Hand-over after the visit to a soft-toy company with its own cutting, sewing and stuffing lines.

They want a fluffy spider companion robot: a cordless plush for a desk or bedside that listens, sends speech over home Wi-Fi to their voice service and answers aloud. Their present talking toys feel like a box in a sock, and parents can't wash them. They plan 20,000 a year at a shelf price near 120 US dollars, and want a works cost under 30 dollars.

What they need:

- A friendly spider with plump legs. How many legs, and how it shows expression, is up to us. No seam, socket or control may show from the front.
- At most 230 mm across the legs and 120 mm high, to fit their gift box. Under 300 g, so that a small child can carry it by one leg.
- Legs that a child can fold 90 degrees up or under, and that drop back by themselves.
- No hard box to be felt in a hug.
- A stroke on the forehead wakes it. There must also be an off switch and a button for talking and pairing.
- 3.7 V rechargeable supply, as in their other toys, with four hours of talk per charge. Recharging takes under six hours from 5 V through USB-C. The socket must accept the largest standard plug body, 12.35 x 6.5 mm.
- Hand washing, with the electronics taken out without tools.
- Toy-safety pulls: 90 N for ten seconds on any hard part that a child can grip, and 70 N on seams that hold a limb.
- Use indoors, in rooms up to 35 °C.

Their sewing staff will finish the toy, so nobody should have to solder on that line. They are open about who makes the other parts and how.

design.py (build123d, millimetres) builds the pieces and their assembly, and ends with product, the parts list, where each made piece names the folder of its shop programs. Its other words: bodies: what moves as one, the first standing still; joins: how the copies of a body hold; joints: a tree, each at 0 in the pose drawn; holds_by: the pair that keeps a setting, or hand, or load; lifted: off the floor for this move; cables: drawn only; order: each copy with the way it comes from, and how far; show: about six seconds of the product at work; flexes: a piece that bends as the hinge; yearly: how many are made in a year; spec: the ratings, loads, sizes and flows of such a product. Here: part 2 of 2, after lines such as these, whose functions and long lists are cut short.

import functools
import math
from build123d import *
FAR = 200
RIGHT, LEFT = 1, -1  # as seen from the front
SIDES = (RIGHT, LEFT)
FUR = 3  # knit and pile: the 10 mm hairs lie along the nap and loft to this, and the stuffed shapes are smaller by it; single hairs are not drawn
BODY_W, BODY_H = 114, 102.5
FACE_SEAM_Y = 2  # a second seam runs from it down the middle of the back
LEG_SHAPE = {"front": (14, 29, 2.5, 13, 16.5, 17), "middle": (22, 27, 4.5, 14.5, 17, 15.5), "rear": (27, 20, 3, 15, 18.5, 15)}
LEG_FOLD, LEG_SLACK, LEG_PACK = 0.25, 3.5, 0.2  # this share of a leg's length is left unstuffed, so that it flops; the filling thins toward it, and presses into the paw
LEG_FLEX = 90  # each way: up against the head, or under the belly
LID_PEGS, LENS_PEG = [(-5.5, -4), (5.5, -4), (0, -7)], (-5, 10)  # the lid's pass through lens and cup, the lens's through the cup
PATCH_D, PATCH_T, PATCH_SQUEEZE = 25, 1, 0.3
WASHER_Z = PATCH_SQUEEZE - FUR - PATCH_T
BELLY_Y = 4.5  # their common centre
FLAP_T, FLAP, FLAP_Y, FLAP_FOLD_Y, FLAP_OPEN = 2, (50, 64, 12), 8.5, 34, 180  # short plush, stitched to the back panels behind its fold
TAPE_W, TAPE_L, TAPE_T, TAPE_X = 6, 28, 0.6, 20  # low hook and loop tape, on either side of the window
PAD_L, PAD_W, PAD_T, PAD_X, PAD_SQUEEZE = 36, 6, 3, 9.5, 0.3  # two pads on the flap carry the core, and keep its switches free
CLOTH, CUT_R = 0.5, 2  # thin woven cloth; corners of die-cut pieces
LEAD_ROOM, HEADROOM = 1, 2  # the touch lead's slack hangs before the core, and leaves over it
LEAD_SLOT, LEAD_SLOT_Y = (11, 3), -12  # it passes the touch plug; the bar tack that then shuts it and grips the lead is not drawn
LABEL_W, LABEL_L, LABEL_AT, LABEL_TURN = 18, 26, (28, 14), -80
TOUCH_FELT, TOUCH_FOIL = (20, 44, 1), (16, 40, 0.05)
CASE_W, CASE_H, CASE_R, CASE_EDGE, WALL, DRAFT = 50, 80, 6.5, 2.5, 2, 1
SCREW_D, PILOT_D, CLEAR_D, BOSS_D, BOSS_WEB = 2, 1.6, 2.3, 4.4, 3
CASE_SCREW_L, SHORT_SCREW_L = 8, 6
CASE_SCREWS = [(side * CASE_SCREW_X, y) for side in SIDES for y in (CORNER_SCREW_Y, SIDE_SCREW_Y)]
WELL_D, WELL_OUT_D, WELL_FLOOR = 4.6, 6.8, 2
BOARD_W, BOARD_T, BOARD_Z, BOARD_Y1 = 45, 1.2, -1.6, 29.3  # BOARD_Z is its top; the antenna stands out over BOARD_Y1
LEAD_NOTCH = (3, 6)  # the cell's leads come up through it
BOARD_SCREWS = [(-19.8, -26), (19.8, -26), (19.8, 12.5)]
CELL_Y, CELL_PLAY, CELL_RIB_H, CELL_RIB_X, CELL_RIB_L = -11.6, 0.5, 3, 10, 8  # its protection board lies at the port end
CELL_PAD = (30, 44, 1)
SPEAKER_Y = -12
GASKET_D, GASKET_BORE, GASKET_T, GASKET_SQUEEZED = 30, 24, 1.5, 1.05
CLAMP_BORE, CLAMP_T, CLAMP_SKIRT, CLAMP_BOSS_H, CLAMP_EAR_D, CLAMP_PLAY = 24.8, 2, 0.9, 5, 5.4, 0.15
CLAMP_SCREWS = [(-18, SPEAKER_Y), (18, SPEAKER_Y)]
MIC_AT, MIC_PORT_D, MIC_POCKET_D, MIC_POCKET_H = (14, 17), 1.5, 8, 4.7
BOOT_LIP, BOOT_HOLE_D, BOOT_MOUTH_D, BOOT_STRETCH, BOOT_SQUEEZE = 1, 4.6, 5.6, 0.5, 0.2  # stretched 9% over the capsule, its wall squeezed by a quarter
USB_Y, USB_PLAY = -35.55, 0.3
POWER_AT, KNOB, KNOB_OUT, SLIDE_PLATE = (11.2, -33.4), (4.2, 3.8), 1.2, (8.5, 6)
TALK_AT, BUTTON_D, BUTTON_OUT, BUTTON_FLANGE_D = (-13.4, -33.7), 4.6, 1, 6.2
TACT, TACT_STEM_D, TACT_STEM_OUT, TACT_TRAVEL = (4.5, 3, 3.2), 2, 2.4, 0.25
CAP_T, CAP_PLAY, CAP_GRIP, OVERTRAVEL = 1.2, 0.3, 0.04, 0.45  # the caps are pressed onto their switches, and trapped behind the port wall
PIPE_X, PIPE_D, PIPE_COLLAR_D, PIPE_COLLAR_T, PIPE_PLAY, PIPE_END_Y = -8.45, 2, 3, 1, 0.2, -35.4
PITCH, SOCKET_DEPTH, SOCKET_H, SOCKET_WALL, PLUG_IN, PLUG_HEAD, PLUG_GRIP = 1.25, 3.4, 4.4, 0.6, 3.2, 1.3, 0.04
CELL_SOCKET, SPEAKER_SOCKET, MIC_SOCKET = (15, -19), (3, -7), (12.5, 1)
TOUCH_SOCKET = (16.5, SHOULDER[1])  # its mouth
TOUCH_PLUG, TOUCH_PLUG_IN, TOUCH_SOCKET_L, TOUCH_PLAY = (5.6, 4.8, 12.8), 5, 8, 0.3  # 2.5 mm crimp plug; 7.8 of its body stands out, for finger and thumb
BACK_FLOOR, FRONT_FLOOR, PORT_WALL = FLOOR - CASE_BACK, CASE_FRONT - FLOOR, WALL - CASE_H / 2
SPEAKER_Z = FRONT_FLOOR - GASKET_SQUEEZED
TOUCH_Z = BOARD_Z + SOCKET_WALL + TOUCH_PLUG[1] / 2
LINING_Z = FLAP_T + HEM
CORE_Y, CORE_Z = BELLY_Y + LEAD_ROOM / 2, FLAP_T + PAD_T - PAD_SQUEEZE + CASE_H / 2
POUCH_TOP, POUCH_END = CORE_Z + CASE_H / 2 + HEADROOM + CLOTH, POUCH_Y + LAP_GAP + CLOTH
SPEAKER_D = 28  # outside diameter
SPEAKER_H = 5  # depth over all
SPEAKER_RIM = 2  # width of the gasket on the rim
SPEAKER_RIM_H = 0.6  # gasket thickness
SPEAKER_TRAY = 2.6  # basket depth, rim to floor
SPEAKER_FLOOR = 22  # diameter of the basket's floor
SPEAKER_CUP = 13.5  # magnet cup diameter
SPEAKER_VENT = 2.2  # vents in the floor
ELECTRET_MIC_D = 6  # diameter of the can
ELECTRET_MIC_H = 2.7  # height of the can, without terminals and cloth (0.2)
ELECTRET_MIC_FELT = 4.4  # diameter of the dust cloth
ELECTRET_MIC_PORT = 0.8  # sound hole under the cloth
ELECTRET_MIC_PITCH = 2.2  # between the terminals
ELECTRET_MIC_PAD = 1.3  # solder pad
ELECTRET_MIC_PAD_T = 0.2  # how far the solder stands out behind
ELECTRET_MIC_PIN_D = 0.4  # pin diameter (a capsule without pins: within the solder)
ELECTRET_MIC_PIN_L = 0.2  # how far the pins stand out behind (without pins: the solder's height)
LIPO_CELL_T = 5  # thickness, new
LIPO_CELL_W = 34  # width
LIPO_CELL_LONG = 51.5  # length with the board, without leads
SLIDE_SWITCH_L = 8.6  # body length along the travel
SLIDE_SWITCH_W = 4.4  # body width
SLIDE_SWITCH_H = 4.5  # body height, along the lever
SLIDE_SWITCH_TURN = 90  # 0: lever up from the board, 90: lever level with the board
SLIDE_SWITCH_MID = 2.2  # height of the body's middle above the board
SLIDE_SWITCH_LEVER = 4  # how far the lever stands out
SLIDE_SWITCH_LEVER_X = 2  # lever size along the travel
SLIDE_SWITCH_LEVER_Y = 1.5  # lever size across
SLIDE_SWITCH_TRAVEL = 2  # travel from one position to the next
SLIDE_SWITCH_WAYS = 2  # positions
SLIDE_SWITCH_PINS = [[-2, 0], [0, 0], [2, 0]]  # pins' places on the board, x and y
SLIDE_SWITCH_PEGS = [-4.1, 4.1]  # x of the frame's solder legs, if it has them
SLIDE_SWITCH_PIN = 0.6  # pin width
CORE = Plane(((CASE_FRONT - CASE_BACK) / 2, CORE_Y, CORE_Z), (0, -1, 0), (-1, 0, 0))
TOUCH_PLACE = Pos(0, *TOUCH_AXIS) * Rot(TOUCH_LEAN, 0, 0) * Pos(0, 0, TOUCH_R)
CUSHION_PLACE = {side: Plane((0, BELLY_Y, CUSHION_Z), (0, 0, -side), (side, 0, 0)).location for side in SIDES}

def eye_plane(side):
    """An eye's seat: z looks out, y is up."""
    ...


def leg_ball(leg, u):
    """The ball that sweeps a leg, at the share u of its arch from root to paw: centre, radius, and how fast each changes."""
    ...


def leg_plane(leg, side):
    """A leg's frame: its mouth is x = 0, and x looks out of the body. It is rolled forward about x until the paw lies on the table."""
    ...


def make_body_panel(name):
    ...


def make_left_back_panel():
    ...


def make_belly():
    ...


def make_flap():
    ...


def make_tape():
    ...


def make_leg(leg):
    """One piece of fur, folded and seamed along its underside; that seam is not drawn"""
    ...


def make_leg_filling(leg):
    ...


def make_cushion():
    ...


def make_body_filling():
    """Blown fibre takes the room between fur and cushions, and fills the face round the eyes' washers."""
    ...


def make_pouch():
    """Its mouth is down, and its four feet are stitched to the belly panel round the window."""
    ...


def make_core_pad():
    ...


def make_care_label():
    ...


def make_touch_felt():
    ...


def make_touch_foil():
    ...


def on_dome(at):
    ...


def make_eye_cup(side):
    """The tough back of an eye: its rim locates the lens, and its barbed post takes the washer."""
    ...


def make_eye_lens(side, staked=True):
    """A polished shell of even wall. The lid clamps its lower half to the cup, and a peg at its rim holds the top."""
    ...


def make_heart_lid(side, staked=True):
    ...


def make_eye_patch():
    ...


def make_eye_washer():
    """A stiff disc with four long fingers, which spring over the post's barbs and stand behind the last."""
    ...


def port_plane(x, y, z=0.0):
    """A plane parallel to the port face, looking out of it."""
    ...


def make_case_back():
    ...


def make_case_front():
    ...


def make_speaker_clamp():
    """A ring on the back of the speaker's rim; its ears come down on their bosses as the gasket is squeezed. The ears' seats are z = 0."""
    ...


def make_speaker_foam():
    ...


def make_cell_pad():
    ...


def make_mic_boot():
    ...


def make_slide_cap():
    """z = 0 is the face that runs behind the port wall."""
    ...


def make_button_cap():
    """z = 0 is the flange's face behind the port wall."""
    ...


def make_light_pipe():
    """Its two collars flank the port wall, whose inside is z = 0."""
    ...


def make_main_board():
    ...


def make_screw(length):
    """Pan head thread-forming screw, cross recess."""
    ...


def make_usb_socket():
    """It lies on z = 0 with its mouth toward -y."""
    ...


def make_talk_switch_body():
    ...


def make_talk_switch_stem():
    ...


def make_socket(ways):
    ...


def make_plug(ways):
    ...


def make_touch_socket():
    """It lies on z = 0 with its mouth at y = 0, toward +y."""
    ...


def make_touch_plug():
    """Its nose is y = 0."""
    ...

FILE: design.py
def make_speaker_basket():
    a, b, g = SPEAKER_D / 2 - SPEAKER_RIM - 0.8, SPEAKER_FLOOR / 2, -SPEAKER_RIM_H
    with BuildPart() as basket:
        with BuildSketch(Plane.XZ):  # 0.5 mm sheet, pressed to a tray with a flat rim
            with BuildLine():
                Polyline((0, -SPEAKER_TRAY), (b, -SPEAKER_TRAY), (a, g), (SPEAKER_D / 2, g), (SPEAKER_D / 2, g - 0.5), (a + 0.5, g - 0.5), (b + 0.4, -SPEAKER_TRAY - 0.5), (0, -SPEAKER_TRAY - 0.5), close=True)
            make_face()
        revolve(axis=Axis.Z)
        with PolarLocations((SPEAKER_CUP + SPEAKER_FLOOR) / 4, 6):
            Cylinder(SPEAKER_VENT / 2, 100, mode=Mode.SUBTRACT)
        with Locations((0, 0, -SPEAKER_H)):
            Cylinder(SPEAKER_CUP / 2, SPEAKER_H - SPEAKER_TRAY, align=(Align.CENTER, Align.CENTER, Align.MIN))  # the magnet in its cup
        fillet(basket.edges().group_by(Axis.Z)[0], 0.5)
    return basket.part


def make_speaker_cone():
    a, g, c = SPEAKER_D / 2 - SPEAKER_RIM, -SPEAKER_RIM_H, SPEAKER_CUP * 0.36
    roll, low = 0.07 * SPEAKER_D, -SPEAKER_TRAY + 0.6
    with BuildPart() as cone:
        with BuildSketch(Plane.XZ):  # rim, roll, cone and dome: one curve drawn twice, 0.25 mm apart
            with BuildLine():
                for up in (0, 0.25):
                    Line((a - 0.02, g + up), (a - 0.8, g + up))
                    ThreePointArc((a - 0.8, g + up), (a - 0.8 - roll / 2, g + up + 0.1 * roll), (a - 0.8 - roll, g + up))
                    Line((a - 0.8 - roll, g + up), (c, low + up))
                    ThreePointArc((c, low + up), (c / 2, low + up + 0.19 * c), (0, low + up + 0.25 * c))
                Line((a - 0.02, g), (a - 0.02, g + 0.25))
                Line((0, low + 0.25 * c), (0, low + 0.25 * c + 0.25))
            make_face()
        revolve(axis=Axis.Z)
    return cone.part


def make_speaker_gasket():
    with BuildPart() as gasket:
        Cylinder(SPEAKER_D / 2, SPEAKER_RIM_H, align=(Align.CENTER, Align.CENTER, Align.MAX))
        Cylinder(SPEAKER_D / 2 - SPEAKER_RIM, SPEAKER_RIM_H, align=(Align.CENTER, Align.CENTER, Align.MAX), mode=Mode.SUBTRACT)
    return gasket.part


def make_speaker_terminals():
    wide = (SPEAKER_FLOOR - SPEAKER_CUP) / 2 - 0.6
    with BuildPart() as terminals:
        with Locations((0, -(SPEAKER_FLOOR + SPEAKER_CUP) / 4, -SPEAKER_TRAY - 0.5)):
            Box(SPEAKER_CUP * 0.38, wide, 0.6, align=(Align.CENTER, Align.CENTER, Align.MAX))
        with Locations((-SPEAKER_CUP * 0.1, -(SPEAKER_FLOOR + SPEAKER_CUP) / 4, -SPEAKER_TRAY - 1.1), (SPEAKER_CUP * 0.1, -(SPEAKER_FLOOR + SPEAKER_CUP) / 4, -SPEAKER_TRAY - 1.1)):
            Cylinder(min(wide, SPEAKER_CUP * 0.2) * 0.4, 0.2, align=(Align.CENTER, Align.CENTER, Align.MAX))  # solder
    return terminals.part


def make_electret_mic_can():
    with BuildPart() as can:
        Cylinder(ELECTRET_MIC_D / 2, ELECTRET_MIC_H, align=(Align.CENTER, Align.CENTER, Align.MIN))
        fillet(can.edges().group_by(Axis.Z)[-1], 0.25)
        fillet(can.edges().group_by(Axis.Z)[0], 0.15)  # the edge is rolled over the board
        Cylinder(ELECTRET_MIC_D / 2 - 0.6, 0.2, align=(Align.CENTER, Align.CENTER, Align.MIN), mode=Mode.SUBTRACT)
        with Locations((0, 0, 0.2)):
            Cylinder(ELECTRET_MIC_D / 2 - 0.2, ELECTRET_MIC_H - 0.4, align=(Align.CENTER, Align.CENTER, Align.MIN), mode=Mode.SUBTRACT)
        with Locations((0, 0, ELECTRET_MIC_H)):
            Cylinder(ELECTRET_MIC_PORT / 2, 1, mode=Mode.SUBTRACT)
    return can.part


def make_electret_mic_cloth():
    with BuildPart() as cloth:
        with Locations((0, 0, ELECTRET_MIC_H)):
            Cylinder(ELECTRET_MIC_FELT / 2, 0.2, align=(Align.CENTER, Align.CENTER, Align.MIN))
    return cloth.part


def make_electret_mic_board():
    with BuildPart() as board:
        with Locations((0, 0, 0.2)):
            Cylinder(ELECTRET_MIC_D / 2 - 0.2, 0.4, align=(Align.CENTER, Align.CENTER, Align.MIN))
    return board.part


def make_electret_mic_terminals():
    with BuildPart() as terminals:
        with Locations((-ELECTRET_MIC_PITCH / 2, 0, 0.2), (ELECTRET_MIC_PITCH / 2, 0, 0.2)):
            Cylinder(ELECTRET_MIC_PAD / 2, ELECTRET_MIC_PAD_T + 0.2, align=(Align.CENTER, Align.CENTER, Align.MAX))
            Cylinder(ELECTRET_MIC_PIN_D / 2, ELECTRET_MIC_PIN_L + 0.2, align=(Align.CENTER, Align.CENTER, Align.MAX))
        with Locations((ELECTRET_MIC_PITCH / 2, 0, 0.2)):  # the track that joins ground to the can
            Box(ELECTRET_MIC_D / 2 - 0.6 - ELECTRET_MIC_PITCH / 2, ELECTRET_MIC_PAD / 2, 0.05, align=(Align.MIN, Align.CENTER, Align.MAX))
    return terminals.part


def make_lipo_cell_cell():
    with BuildPart() as cell:
        with Locations((-2.25, 0, LIPO_CELL_T / 2)):
            Box(LIPO_CELL_LONG - 4.5, LIPO_CELL_W, LIPO_CELL_T)
        fillet(cell.edges().filter_by(Axis.X), 0.3 * LIPO_CELL_T)  # the seams are folded up along the sides
        fillet(cell.faces().sort_by(Axis.X)[0].edges(), 0.12 * LIPO_CELL_T)
        with Locations((-2.25, LIPO_CELL_W / 2, LIPO_CELL_T / 2), (-2.25, -LIPO_CELL_W / 2, LIPO_CELL_T / 2)):
            Box(LIPO_CELL_LONG - 6, 0.3, 0.15, mode=Mode.SUBTRACT)  # edge of the folded seam
    return cell.part


def make_lipo_cell_board():
    with BuildPart() as board:
        with Locations((LIPO_CELL_LONG / 2 - 2.25, 0, LIPO_CELL_T / 2)):
            Box(4.5, LIPO_CELL_W - 1.5, min(LIPO_CELL_T - 0.3, 3.6))
        fillet(board.faces().sort_by(Axis.X)[-1].edges(), 0.5)
    return board.part


def make_slide_switch_body():
    run = SLIDE_SWITCH_TRAVEL * (SLIDE_SWITCH_WAYS - 1)
    with BuildPart() as body:
        with Locations(Location((0, 0, SLIDE_SWITCH_MID), (SLIDE_SWITCH_TURN, 0, 0))):
            Box(SLIDE_SWITCH_L - 0.4, SLIDE_SWITCH_W - 0.4, SLIDE_SWITCH_H)  # base
            with Locations((0, 0, 0.4)):
                Box(SLIDE_SWITCH_L, SLIDE_SWITCH_W, SLIDE_SWITCH_H - 0.8)  # steel frame folded round it
            with Locations((0, 0, SLIDE_SWITCH_H / 2)):
                Box(SLIDE_SWITCH_LEVER_X + run + 0.2, SLIDE_SWITCH_LEVER_Y + 0.2, 2, mode=Mode.SUBTRACT)
        with Locations(*[(x, y, -1.2) for x, y in SLIDE_SWITCH_PINS]):
            Box(SLIDE_SWITCH_PIN, 0.4, 4)
        for x in SLIDE_SWITCH_PEGS:
            with Locations((x, 0, -1)):
                Box(0.3, 1.1, 4)
    return body.part


def make_slide_switch_lever():
    with BuildPart() as lever:  # drawn at the -x end of its travel
        with Locations(Location((-SLIDE_SWITCH_TRAVEL * (SLIDE_SWITCH_WAYS - 1) / 2, 0, SLIDE_SWITCH_MID), (SLIDE_SWITCH_TURN, 0, 0))):
            with Locations((0, 0, SLIDE_SWITCH_H / 2 - 0.95)):
                Box(SLIDE_SWITCH_LEVER_X, SLIDE_SWITCH_LEVER_Y, SLIDE_SWITCH_LEVER + 0.95, align=(Align.CENTER, Align.CENTER, Align.MIN))
    return lever.part


# ---------------------------------------------------------------- assembly


def in_core(x, y, z):
    return CORE.location * Pos(x, y, z)


def on_board(at):
    return in_core(*at, BOARD_Z)


LEGS = [(leg, side) for leg in LEG_SHAPE for side in SIDES]
CELL_Z = BACK_FLOOR + CELL_PAD[2]
MIC_Z = FRONT_FLOOR - BOOT_LIP - ELECTRET_MIC_H
CLAMP_Z = FRONT_FLOOR - CLAMP_BOSS_H

if __name__ == "__main__":
    eyes = {side: eye_plane(side).location for side in SIDES}
    legs = {leg: [leg_plane(leg, side).location for side in SIDES] for leg in LEG_SHAPE}
    socks, fillings = ({leg: make(leg) for leg in LEG_SHAPE} for make in (make_leg, make_leg_filling))
    cushion, tape, pad, patch, washer = make_cushion(), make_tape(), make_core_pad(), make_eye_patch(), make_eye_washer()
    case_screw, short_screw, socket, plug = make_screw(CASE_SCREW_L), make_screw(SHORT_SCREW_L), make_socket(2), make_plug(2)
    speaker, mic, cell = in_core(0, SPEAKER_Y, SPEAKER_Z) * Rot(0, 0, 180), in_core(*MIC_AT, MIC_Z), in_core(0, CELL_Y, CELL_Z) * Rot(0, 0, -90)
    assembly = Compound(children=[
        Location() * make_body_panel("face"),  # Face panel-1
        Location() * make_body_panel("back"),  # Right back panel-1
        Location() * make_left_back_panel(),  # Left back panel-1
        Pos(0, BELLY_Y, LINING_Z) * make_belly(),  # Belly panel-1
        Pos(0, FLAP_Y, 0) * make_flap(),  # Belly flap-1
        *[Pos(side * TAPE_X, BELLY_Y, FLAP_T) * tape for side in SIDES],  # Hook tape
        *[Pos(side * TAPE_X, BELLY_Y, LINING_Z - TAPE_T) * tape for side in SIDES],  # Loop tape
        *[Pos(side * PAD_X, CORE_Y, FLAP_T) * pad for side in SIDES],  # Core pad
        Pos(0, BELLY_Y, 0) * make_pouch(),  # Core pouch-1
        *[CUSHION_PLACE[side] * cushion for side in SIDES],  # Core cushion
        Location() * make_body_filling(),  # Body filling-1
        Pos(*LABEL_AT, FLAP_T - CLOTH) * Rot(0, 0, LABEL_TURN) * make_care_label(),  # Care label-1
        TOUCH_PLACE * make_touch_felt(),  # Touch felt-1
        TOUCH_PLACE * make_touch_foil(),  # Touch foil-1
        *[place * socks["front"] for place in legs["front"]],  # Front leg
        *[place * fillings["front"] for place in legs["front"]],  # Front leg filling
        *[place * socks["middle"] for place in legs["middle"]],  # Middle leg
        *[place * fillings["middle"] for place in legs["middle"]],  # Middle leg filling
        *[place * socks["rear"] for place in legs["rear"]],  # Rear leg
        *[place * fillings["rear"] for place in legs["rear"]],  # Rear leg filling
        eyes[RIGHT] * make_eye_cup(RIGHT),  # Right eye cup-1
        eyes[LEFT] * make_eye_cup(LEFT),  # Left eye cup-1
        eyes[RIGHT] * make_eye_lens(RIGHT),  # Right eye lens-1
        eyes[LEFT] * make_eye_lens(LEFT),  # Left eye lens-1
        eyes[RIGHT] * make_heart_lid(RIGHT),  # Right heart lid-1
        eyes[LEFT] * make_heart_lid(LEFT),  # Left heart lid-1
        *[eyes[side] * Pos(0, 0, -FUR - PATCH_T) * patch for side in SIDES],  # Eye patch
        *[eyes[side] * Pos(0, 0, WASHER_Z) * washer for side in SIDES],  # Eye washer
        CORE.location * make_case_back(),  # Case back-1
        CORE.location * make_case_front(),  # Case front-1
        *[in_core(x, y, WELL_FLOOR) * case_screw for x, y in CASE_SCREWS],  # Case screw
        in_core(0, CELL_Y + 2, BACK_FLOOR) * make_cell_pad(),  # Cell pad-1
        cell * make_lipo_cell_cell(),  # Cell-1
        cell * make_lipo_cell_board(),  # Cell protection-1
        in_core(0, 0, BOARD_Z - BOARD_T) * make_main_board(),  # Main board-1
        *[on_board(at) * short_screw for at in BOARD_SCREWS],  # Board screw
        on_board((0, USB_Y)) * make_usb_socket(),  # USB-C socket-1
        on_board(POWER_AT) * make_slide_switch_body(),  # Power switch body-1
        on_board(POWER_AT) * make_slide_switch_lever(),  # Power switch lever-1
        CORE.location * port_plane(POWER_AT[0] - SLIDE_SWITCH_TRAVEL / 2, PORT_WALL + CAP_PLAY, BOARD_Z + SLIDE_SWITCH_MID).location * make_slide_cap(),  # Slide cap-1
        on_board(TALK_AT) * make_talk_switch_body(),  # Talk switch body-1
        on_board(TALK_AT) * make_talk_switch_stem(),  # Talk switch stem-1
        CORE.location * port_plane(TALK_AT[0], PORT_WALL + CAP_PLAY).location * make_button_cap(),  # Button cap-1
        CORE.location * port_plane(PIPE_X, PORT_WALL).location * make_light_pipe(),  # Light pipe-1
        on_board(CELL_SOCKET) * Rot(0, 0, 90) * make_socket(3),  # Cell socket-1
        on_board(SPEAKER_SOCKET) * socket,  # Speaker socket-1
        on_board(MIC_SOCKET) * socket,  # Microphone socket-1
        on_board(TOUCH_SOCKET) * make_touch_socket(),  # Touch socket-1
        on_board(CELL_SOCKET) * Pos(0, 0, SOCKET_H) * Rot(0, 0, 90) * make_plug(3),  # Cell plug-1
        on_board(SPEAKER_SOCKET) * Pos(0, 0, SOCKET_H) * plug,  # Speaker plug-1
        on_board(MIC_SOCKET) * Pos(0, 0, SOCKET_H) * plug,  # Microphone plug-1
        in_core(TOUCH_SOCKET[0], TOUCH_SOCKET[1] - TOUCH_PLUG_IN, TOUCH_Z) * make_touch_plug(),  # Touch plug-1
        in_core(0, SPEAKER_Y, FRONT_FLOOR - (GASKET_T + GASKET_SQUEEZED) / 2) * make_speaker_foam(),  # Speaker gasket-1
        speaker * make_speaker_basket(),  # Speaker basket-1
        speaker * make_speaker_cone(),  # Speaker cone-1
        speaker * make_speaker_gasket(),  # Speaker rim-1
        speaker * make_speaker_terminals(),  # Speaker terminals-1
        in_core(0, SPEAKER_Y, CLAMP_Z) * make_speaker_clamp(),  # Speaker clamp-1
        *[in_core(x, y, CLAMP_Z - CLAMP_T) * Rot(180, 0, 0) * short_screw for x, y in CLAMP_SCREWS],  # Clamp screw
        in_core(*MIC_AT, FRONT_FLOOR) * make_mic_boot(),  # Microphone boot-1
        mic * make_electret_mic_can(),  # Microphone can-1
        mic * make_electret_mic_cloth(),  # Microphone cloth-1
        mic * make_electret_mic_board(),  # Microphone board-1
        mic * make_electret_mic_terminals(),  # Microphone terminals-1
    ])


# ---------------------------------------------------------------- product


def made(folder, material, finish, **more):
    return {"folder": folder, "material": material, "finish": finish, **more}


def bought(name, material, finish, grams, **more):
    return {"bought": name, "material": material, "finish": finish, "grams": grams, **more}


def put(copies, way, travel):
    return {"put": copies if isinstance(copies, list) else [copies], "from": list(way), "travel": travel}


def leg_name(leg, side):
    return f"{'right' if side == RIGHT else 'left'} {leg} leg"


def leg_copies(leg, side):
    """Fur and filling."""
    return [f"{leg.title()} {part}-{SIDES.index(side) + 1}" for part in ("leg", "leg filling")]


def leg_panel_on_body(leg, side):
    return "Face panel-1" if leg_plane(leg, side).origin.Y < FACE_SEAM_Y else BACK_PANELS[SIDES.index(side)]


def on_leg(leg, side, u):
    return leg_plane(leg, side).from_local_coords(leg_ball(leg, u)[0])


def leg_joint(leg, side):
    """It folds where the filling ends, about a level axis across the leg."""
    fold, paw = (on_leg(leg, side, u) for u in (LEG_FOLD, 1))
    return {"name": leg_name(leg, side), "type": "hinge", "on": "body", "moves": leg_name(leg, side), "at": list(fold), "axis": list((paw - fold).cross(Vector(0, 0, 1)).normalized()),
            "range": [-LEG_FLEX, LEG_FLEX], "flexes": leg_copies(leg, side)[0], "holds_by": "hand", "lifted": True}


def leg_steps(leg, side):
    (sock, filling), out = leg_copies(leg, side), leg_plane(leg, side).x_dir
    return [{"group": leg_name(leg, side), "steps": [{"put": [sock]}, put(filling, -out, 50)]}, put(f"@{leg_name(leg, side)}", out, 40)]


def eye_copies(side):
    """Cup, lens, lid, patch and washer."""
    hand, k = ("Right", 1) if side == RIGHT else ("Left", 2)
    return f"{hand} eye cup-1", f"{hand} eye lens-1", f"{hand} heart lid-1", f"Eye patch-{k}", f"Eye washer-{k}"


def eye_steps(side):
    (cup, lens, lid, patch, washer), out = eye_copies(side), eye_plane(side).z_dir
    return [{"group": cup[:-6], "steps": [{"put": [cup]}, put(lens, out, 10), put(lid, out, 12)]}, put(f"@{cup[:-6]}", out, 22), put(patch, -out, 14), put(washer, -out, 14)]


def core_point(x, y, z, way):
    return ["body", list(CORE.from_local_coords((x, y, z))), list(CORE.from_local_coords(way) - CORE.origin)]


def lead(finish, *through):
    return {"d": 0.8, "finish": f"{finish} pvc", "through": list(through)}


def run(start, *corners):
    """A lead's points in the core: it runs square from corner to corner, and rounds each by WIRE_BEND."""
    points = [Vector(point) for point in (start, *corners)]
    ways = [(b - a).normalized() for a, b in zip(points, points[1:])]
    through = [(points[0], ways[0])]
    for corner, before, after in zip(points[1:], ways, ways[1:]):
        through += [(corner - before * WIRE_BEND, before), (corner + after * WIRE_BEND, after)]
    through.append((points[-1], ways[-1]))
    return [core_point(*at, tuple(way)) for (at, way), (last, _) in zip(through, [(Vector(FAR, 0, 0), 0), *through]) if (at - last).length > 0.01]


def cell_lead(k):
    """From the protection board along under the main board, and up through its notch."""
    x, y, under, notch = k * PITCH, CELL_SOCKET[1] - k * PITCH, CELL_LEAD_Z + WIRE_BEND, (BOARD_W - LEAD_NOTCH[0]) / 2
    return run((x, CELL_LEAD_Y, CELL_LEAD_Z), (x, CELL_LEAD_Y, under), (x, y, under), (notch, y, under), (notch, y, WIRE_Z), (CELL_SOCKET[0], y, WIRE_Z), (CELL_SOCKET[0], y, PLUG_TOP))


def speaker_lead(k):
    """62 long at least, for the 55 that it takes to plug it with the case front lying open beside the back."""
    tag, plug, (left, near, far) = k * SPEAKER_CUP / 10, SPEAKER_SOCKET[0] + k * PITCH / 2, (at + way * k * PITCH / 2 for at, way in zip(SPEAKER_LOOP, (-1, -1, 1)))
    return run((tag, SPEAKER_TAG_Y, SPEAKER_Z - SPEAKER_TRAY - 1.3), *((x, y, WIRE_Z) for x, y in ((tag, SPEAKER_TAG_Y), (tag, far), (left, far), (left, near), (plug, near), (plug, SPEAKER_SOCKET[1]))),
               (plug, SPEAKER_SOCKET[1], PLUG_TOP))


def mic_lead(k):
    """48 long at least, for the 38 that it takes."""
    tag, plug, (left, near, far) = MIC_AT[0] + k * ELECTRET_MIC_PITCH / 2, MIC_SOCKET[0] + k * PITCH / 2, (at + way * k * PITCH / 2 for at, way in zip(MIC_LOOP, (-1, -1, 1)))
    return run((tag, MIC_AT[1], MIC_Z - ELECTRET_MIC_PAD_T), *((x, y, WIRE_Z) for x, y in ((tag, MIC_AT[1]), (tag, far), (left, far), (left, near), (plug, near), (plug, MIC_SOCKET[1]))),
               (plug, MIC_SOCKET[1], PLUG_TOP))


def touch_lead():
    """Its slack hangs in a loop before the core, long enough to let the core come right out; it leaves through the pouch's roof."""
    end, front, slot = TOUCH_SOCKET[1] - TOUCH_PLUG_IN + TOUCH_PLUG[2] + WIRE_BEND, (CASE_W + LEAD_ROOM) / 2, CORE_Y - BELLY_Y - LEAD_SLOT_Y
    (low, back), over, out = TOUCH_LOOP, (CASE_H + HEADROOM) / 2, POUCH_TOP - CORE_Z + WIRE_BEND
    foil = Plane(TOUCH_PLACE * Pos(0, 0, -TOUCH_FELT[2] - TOUCH_FOIL[2]))
    loop = [(TOUCH_SOCKET[0], end, TOUCH_Z), (front, end, TOUCH_Z), (front, low, TOUCH_Z), (front, low, back), (front, over - 2 * WIRE_BEND, back), (slot, over - 2 * WIRE_BEND, back), (slot, out, back), (slot + 2 * WIRE_BEND, out, back)]
    return [*run((TOUCH_SOCKET[0], end - WIRE_BEND, TOUCH_Z), *loop), ["body", list(foil.origin), list(foil.z_dir)]]


WHITE_FUR, CASE_WHITE = "#fbfafc fabric", "#f2f0ea plastic"
OUT, ALONG, ACROSS = CORE.z_dir, CORE.y_dir, CORE.x_dir
PLUG_TOP, WIRE_BEND = BOARD_Z + SOCKET_H + PLUG_HEAD, 2.4
WIRE_Z = PLUG_TOP + WIRE_BEND
CELL_LEAD_Y, CELL_LEAD_Z = CELL_Y - LIPO_CELL_LONG / 2 + 2, CELL_Z + 4.3
SPEAKER_TAG_Y = SPEAKER_Y + (SPEAKER_FLOOR + SPEAKER_CUP) / 4
TOUCH_LOOP = (-15, -3.4)  # y of its bight, z of its second strand
SPEAKER_LOOP, MIC_LOOP = (-9.5, -19.5, 6), (6, -5, 23)  # x of each lead's slack loop, and y of its two ends
FIBRE = ("polyester fibre (PP cotton), by the bale", "polyester fibre wadding, a loose felt", "white felt")
SPEAKER_UNIT, MIC_UNIT = "small loudspeaker 28 x 5, 8 ohm, 1 W", "electret microphone capsule 6 x 2.7, solder pads, -42 dB"
CELL_UNIT = "lithium polymer pouch cell 503450, 3.7 V, 1000 mAh, with protection board, 10k NTC thermistor and leads"
POWER_UNIT, TALK_UNIT = "slide switch SPDT, 8.6 x 4.4, 2 mm travel, lever 4, right angle", "tactile switch 4.5 x 3, side push, with through-hole bracket, 1.6 N"
SPEAKER_COPIES = ["Speaker basket-1", "Speaker cone-1", "Speaker rim-1", "Speaker terminals-1"]
MIC_COPIES = ["Microphone can-1", "Microphone cloth-1", "Microphone board-1", "Microphone terminals-1"]
INNER_LEADS = {"Cell": 3, "Speaker": 2, "Microphone": 2}
LEADS = (*INNER_LEADS, "Touch")
BACK_PANELS = ("Right back panel-1", "Left back panel-1")
FLAP_COPIES = ["Belly flap-1", "Hook tape-1", "Hook tape-2", "Core pad-1", "Core pad-2"]

product = {
    "name": "Lily fluffy spider companion robot",
    "yearly": 20000,
    "pieces": {
        "Face panel": made("face_panel", "fabric", WHITE_FUR),
        "Right back panel": made("right_back_panel", "fabric", WHITE_FUR),
        "Left back panel": made("left_back_panel", "fabric", WHITE_FUR),
        "Belly panel": made("belly_panel", "fabric", "white fabric"),
        "Belly flap": made("belly_flap", "fabric", WHITE_FUR),
        **{f"{leg.title()} leg": made(f"{leg}_leg", "fabric", WHITE_FUR) for leg in LEG_SHAPE},
        "Body filling": bought(*FIBRE, 9.6),  # 35 kg/m3

        **{f"{leg.title()} leg filling": bought(*FIBRE, 0.75) for leg in LEG_SHAPE},
        "Core pouch": made("core_pouch", "fabric", "white fabric"),
        "Core cushion": made("core_cushion", "foam", "#f1ead2 foam"),
        "Core pad": made("core_pad", "foam", "grey foam"),
        "Care label": made("care_label", "fabric", "white fabric"),
        **{f"{half} tape": bought(f"{half.lower()} tape {TAPE_W} wide, low profile, {TAPE_L} long", "nylon fabric tape", "white fabric", 0.05) for half in ("Hook", "Loop")},
        "Touch felt": made("touch_felt", "felt", "white felt"),
        "Touch foil": bought("self-adhesive copper foil tape 16 x 0.05, 40 long", "copper", "copper", 0.3),
        "Right eye cup": made("right_eye_cup", "ABS", "#ecc832 plastic"),
        "Left eye cup": made("left_eye_cup", "ABS", "#ecc832 plastic"),
        "Right eye lens": made("right_eye_lens", "ABS", "#080606 glossy plastic", set=True),
        "Left eye lens": made("left_eye_lens", "ABS", "#080606 glossy plastic", set=True),
        "Right heart lid": made("right_heart_lid", "ABS", "#f0aed3 glossy plastic", set=True),
        "Left heart lid": made("left_heart_lid", "ABS", "#f0aed3 glossy plastic", set=True),
        "Eye patch": made("eye_patch", "felt", "white felt"),
        "Eye washer": made("eye_washer", "POM", "#e8e4d4 plastic"),
        "Case back": made("case_back", "ABS", CASE_WHITE),
        "Case front": made("case_front", "ABS", CASE_WHITE),
        "Speaker clamp": made("speaker_clamp", "ABS", CASE_WHITE),
        "Slide cap": made("slide_cap", "ABS", "grey plastic"),
        "Button cap": made("button_cap", "ABS", "grey plastic"),
        "Light pipe": made("light_pipe", "PC", "clear"),
        "Microphone boot": made("microphone_boot", "silicone", "black rubber"),
        "Speaker gasket": made("speaker_gasket", "foam", "black foam"),
        "Cell pad": made("cell_pad", "foam", "black foam"),
        "Main board": made("main_board", "FR4", "green"),
        "Case screw": {"bought": f"TAPPING {SCREW_D}x{CASE_SCREW_L}"},
        "Board screw": {"bought": f"TAPPING {SCREW_D}x{SHORT_SCREW_L}"},
        "Clamp screw": {"bought": f"TAPPING {SCREW_D}x{SHORT_SCREW_L}"},
        "Cell": bought(CELL_UNIT, "foil pouch, lithium polymer", "silver foil", 17),
        "Cell protection": bought(CELL_UNIT, "circuit board under polyimide tape", "yellow tape", 0.85),
        "USB-C socket": bought("USB Type-C receptacle, 6 pin, 5 V 3 A", "stainless steel 304", "nickel", 0.6),
        "Power switch body": bought(POWER_UNIT, "zinc steel", "zinc steel", 0.37),
        "Power switch lever": bought(POWER_UNIT, "pom", "black plastic", 0.04),
        "Talk switch body": bought(TALK_UNIT, "pa6", "black plastic", 0.1),
        "Talk switch stem": bought(TALK_UNIT, "pom", "grey plastic", 0.02),
        **{f"{name} socket": bought(f"1.25 mm board socket, {ways} way, keyed, top entry, 1 A", "pa6", "#efe6cf plastic", 0.1) for name, ways in INNER_LEADS.items()},
        **{f"{name} plug": bought(f"1.25 mm crimp plug, {ways} way, keyed, 1 A", "pa6", "white plastic", 0.05) for name, ways in INNER_LEADS.items()},
        "Touch socket": bought("2.5 mm board socket, 2 way, keyed, side entry, through-hole, 3 A", "pa6", "#efe6cf plastic", 0.3),
        "Touch plug": bought("2.5 mm crimp plug, 2 way, keyed, 12.8 long, 3 A", "pa6", "white plastic", 0.3),
        "Speaker basket": bought(SPEAKER_UNIT, "zinc steel", "zinc steel", 5.2),
        "Speaker cone": bought(SPEAKER_UNIT, "paper or polyester film", "black", 0.16, flexible=True),
        "Speaker rim": bought(SPEAKER_UNIT, "grey board", "grey", 0.08),
        "Speaker terminals": bought(SPEAKER_UNIT, "epoxy board with solder pads", "green", 0.03),
        "Microphone can": bought(MIC_UNIT, "aluminium", "aluminium", 0.16),
        "Microphone cloth": bought(MIC_UNIT, "polyester cloth", "black", 0.001),
        "Microphone board": bought(MIC_UNIT, "glass epoxy board", "green", 0.084),
        "Microphone terminals": bought(MIC_UNIT, "tinned copper", "tin", 0.004),
    },
    "bodies": {
        "body": ["Face panel-1"],
        **{leg_name(*leg): leg_copies(*leg) for leg in LEGS},
        "flap": FLAP_COPIES,
        "power slide": ["Power switch lever-1", "Slide cap-1"],
        "talk button": ["Talk switch stem-1", "Button cap-1"],
    },
    "joins": [
        *[[panel, other, "sew"] for panel in BACK_PANELS for other in ("Face panel-1", "Belly panel-1", "Belly flap-1")],
        [*BACK_PANELS, "sew"],
        ["Belly panel-1", "Face panel-1", "sew"],
        ["Care label-1", "Right back panel-1", "sew"],
        ["Core pouch-1", "Belly panel-1", "sew"],
        *[[f"{piece}-{k}", on, "sew"] for k in (1, 2) for piece, on in (("Loop tape", "Belly panel-1"), ("Hook tape", "Belly flap-1"), ("Core pad", "Belly flap-1"))],
        ["Core cushion-1", "Core cushion-2", "glue"],
        ["Touch felt-1", "Face panel-1", "sew"],
        ["Touch foil-1", "Touch felt-1", "glue"],
        *[[leg_copies(*leg)[0], leg_panel_on_body(*leg), "sew"] for leg in LEGS],
        *[[*leg_copies(*leg)[::-1], "press"] for leg in LEGS],  # the fibre is packed tight into the paw
        *[join for side in SIDES for cup, lens, lid, _, washer in [eye_copies(side)] for join in ([lens, cup, "stake"], [lid, cup, "stake"], [washer, cup, "snap"])],
        ["Cell pad-1", "Case back-1", "glue"],
        ["Cell-1", "Cell pad-1", "glue"],
        ["Cell protection-1", "Cell-1", "solder"],
        *[[copy, "Main board-1", "solder"] for copy in ("USB-C socket-1", "Power switch body-1", "Talk switch body-1", *(f"{name} socket-1" for name in LEADS))],
        *[[f"{name} plug-1", f"{name} socket-1", "press"] for name in LEADS],
        ["Slide cap-1", "Power switch lever-1", "press"],
        ["Button cap-1", "Talk switch stem-1", "press"],
        ["Microphone boot-1", "Case front-1", "press"],
        ["Microphone can-1", "Microphone boot-1", "press"],
    ],
    # No axis has a motor: the legs fold at their slack roots and fall back onto the table, the rest is moved by a finger.
    "joints": [
        # A slack root gives in every direction; the hinge is its easiest one
        *[leg_joint(*leg) for leg in LEGS],
        # The flap is peeled back to reach the switches and the socket, and to take the core out for washing
        {"name": "flap", "type": "hinge", "on": "body", "moves": "flap", "at": [0, FLAP_FOLD_Y, 0], "axis": [1, 0, 0], "range": [0, FLAP_OPEN], "flexes": "Belly flap-1",
         "holds_by": ["Hook tape-1", "Loop tape-1"], "lifted": True},
        {"name": "power", "type": "slide", "on": "body", "moves": "power slide", "at": list(in_core(*POWER_AT, BOARD_Z + SLIDE_SWITCH_MID).position), "axis": list(ACROSS),
         "range": [0, SLIDE_SWITCH_TRAVEL], "holds_by": ["Power switch lever-1", "Power switch body-1"]},
        # The button keeps no setting: the switch's own dome pushes it back when the finger lets go
        {"name": "talk", "type": "slide", "on": "body", "moves": "talk button", "at": list(in_core(*TALK_AT, 0).position), "axis": list(ALONG), "range": [0, TACT_TRAVEL],
         "holds_by": ["Talk switch stem-1", "Talk switch body-1"]},
    ],
    # Rails: VBUS, 5 V from the USB-C socket J1 behind the belly flap, 0.4 A on average and 1.2 A at peaks, feeds the charger U2 (0.28 A, to the cell alone) and, through D3, VPATH.
    #   VBAT, 3.7 V 1 A at most, comes from the protected cell by the cell leads, their socket BT1 and the resettable fuse F1; Q2 joins it to VPATH only while VBUS is absent.
    #   VSYS is VPATH behind Q1, whose gate the power switch SW1 pulls down; it feeds the step-down converter U3 (2 A).
    #   +3V3, 0.9 A peak from U3, feeds the radio module U1, the speaker's bridge Q3 to Q6 (0.4 A peak), the microphone stage U5 and the status LED.
    # Heat: U1's radio sleeps between packets, and talk may draw 180 mA from the cell on average. The charger watches the cell's own thermistor (0 to 45 C). U1 reads the thermistor R23 on the board, which runs warmer than the cell under it; on battery and on the cable it rests the radio and the voice above 60 C there, which keeps the cell under 55 C.
    # Speaker: four PWM outputs of U1, the bridge, the socket LS1, speaker leads. Microphone: its leads, J4, U5, an ADC input of U1. Touch foil: screened lead, J5, a touch input of U1. Talk button: SW2, an input of U1.
    # A wake word or a stroke over the forehead starts a talk; the button does so too, and pairs the toy.
    "cables": [
        *[lead(colour, *cell_lead(k)) for k, colour in ((-1, "red"), (0, "yellow"), (1, "black"))],
        *[lead(colour, *speaker_lead(k)) for k, colour in ((1, "red"), (-1, "black"))],
        *[lead(colour, *mic_lead(k)) for k, colour in ((-1, "red"), (1, "black"))],
        lead("blue", *touch_lead()),
    ],
    "order": [
        {"put": ["Belly panel-1"]},
        put(["Loop tape-1", "Loop tape-2"], (0, 0, -1), 8),
        put("Core pouch-1", (0, 0, 1), 20),
        *[put(f"Core cushion-{k + 1}", (side, 0, 0), 40) for k, side in enumerate(SIDES)],
        # In the works the skin is sewn inside out and turned, and the fibre is blown in through a gap in the back seam, with a dummy core in the pouch;
        # the gap is shut with ladder stitch. Here the panels are closed over the filling
        put("Body filling-1", (0, 0, 1), 100),
        {"group": "face", "steps": [
            {"put": ["Face panel-1"]},
            *[step for side in SIDES for step in eye_steps(side)],
            {"group": "touch pad", "steps": [{"put": ["Touch felt-1"]}, put("Touch foil-1", -Plane(TOUCH_PLACE).z_dir, 8)]},
            put("@touch pad", -Plane(TOUCH_PLACE).z_dir, 12),
        ]},
        put("@face", (0, -1, 0), 60),
        *[put(panel, (side, 0, 0), 60) for panel, side in zip(BACK_PANELS, SIDES)],
        put("Care label-1", (0, 0, -1), 5),
        *[step for leg in LEGS[::-1] for step in leg_steps(*leg)],
        {"group": "core", "steps": [
            {"put": ["Case back-1"]},
            put("Cell pad-1", OUT, 15),
            put(["Cell-1", "Cell protection-1"], OUT, 15),
            {"group": "board", "steps": [
                {"put": ["Main board-1"]},
                put(["USB-C socket-1", *(f"{name} socket-1" for name in LEADS)], OUT, 8),
                put(["Talk switch body-1", "Talk switch stem-1"], OUT, 8),
                put(["Power switch body-1", "Power switch lever-1"], OUT, 8),
                put(["Slide cap-1", "Button cap-1"], -ALONG, 8),
            ]},
            put("@board", OUT, 15),
            put([f"Board screw-{k + 1}" for k in range(len(BOARD_SCREWS))], OUT, 12),
            put("Light pipe-1", OUT, 8),
            {"group": "case front", "steps": [
                {"put": ["Case front-1"]},
                put("Speaker gasket-1", -OUT, 18),
                put(SPEAKER_COPIES, -OUT, 18),
                put("Speaker clamp-1", -OUT, 18),
                put(["Clamp screw-1", "Clamp screw-2"], -OUT, 18),
                {"group": "microphone", "steps": [{"put": ["Microphone boot-1"]}, put(MIC_COPIES, -OUT, 8)]},
                put("@microphone", -OUT, 18),
            ]},
            # The case front lies open beside the back while the plugs go in
            put([f"{name} plug-1" for name in INNER_LEADS], OUT, 8),
            put("@case front", OUT, 20),
            put([f"Case screw-{k + 1}" for k in range(len(CASE_SCREWS))], OUT, 25),
            put("Touch plug-1", ALONG, 10),
        ]},
        put("@core", (0, 0, -1), 90),
        # The flap is sewn on with the back panels, and lies open until the core is in; here it comes last
        {"group": "flap", "steps": [{"put": FLAP_COPIES[:1]}, put(FLAP_COPIES[1:], (0, 0, 1), 8)]},
        put("@flap", (0, 0, -1), 15),
    ],
    "show": [
        {"move": {"flap": FLAP_OPEN}, "seconds": 0.5},
        *[{"move": {"power": at}, "seconds": 0.2} for at in (SLIDE_SWITCH_TRAVEL, 0)],
        {"light": True, "seconds": 0.2},
        *[{"move": {"talk": at}, "seconds": 0.2} for at in (TACT_TRAVEL, 0)],
        {"move": {"flap": 0}, "seconds": 0.5},
        *[{"move": {leg_name(*leg): lift * (leg in raised) for leg in LEGS}, "seconds": 0.7}
          for raised, lift in (([LEGS[0]], LEG_FLEX), ([LEGS[1]], LEG_FLEX), (LEGS[2:4], LEG_FLEX / 2), (LEGS[4:], LEG_FLEX), (LEGS, LEG_FLEX / 3), ([], 0))],
    ],
    "spec": {
        "grams": 200,
        "size": [200, None, BODY_H],
        "volts": 3.7,
        "run_hours": 4,
        "loads": [
            *[{"on": eye_copies(side)[k], "newtons": 90, "way": list(eye_plane(side).z_dir), "at": list(eye_plane(side).from_local_coords(at))}
              for side in SIDES for k, at in ((0, (0, 0, 0)), (2, (*LID_PEGS[-1], on_dome(LID_PEGS[-1]))))],  # the toy safety pull on each eye and each lid
            *[{"on": leg_copies(*leg)[0], "newtons": 70, "way": list(leg_plane(*leg).x_dir), "at": list(on_leg(*leg, 0))} for leg in LEGS],  # and on each leg's seam
        ],
    },
}
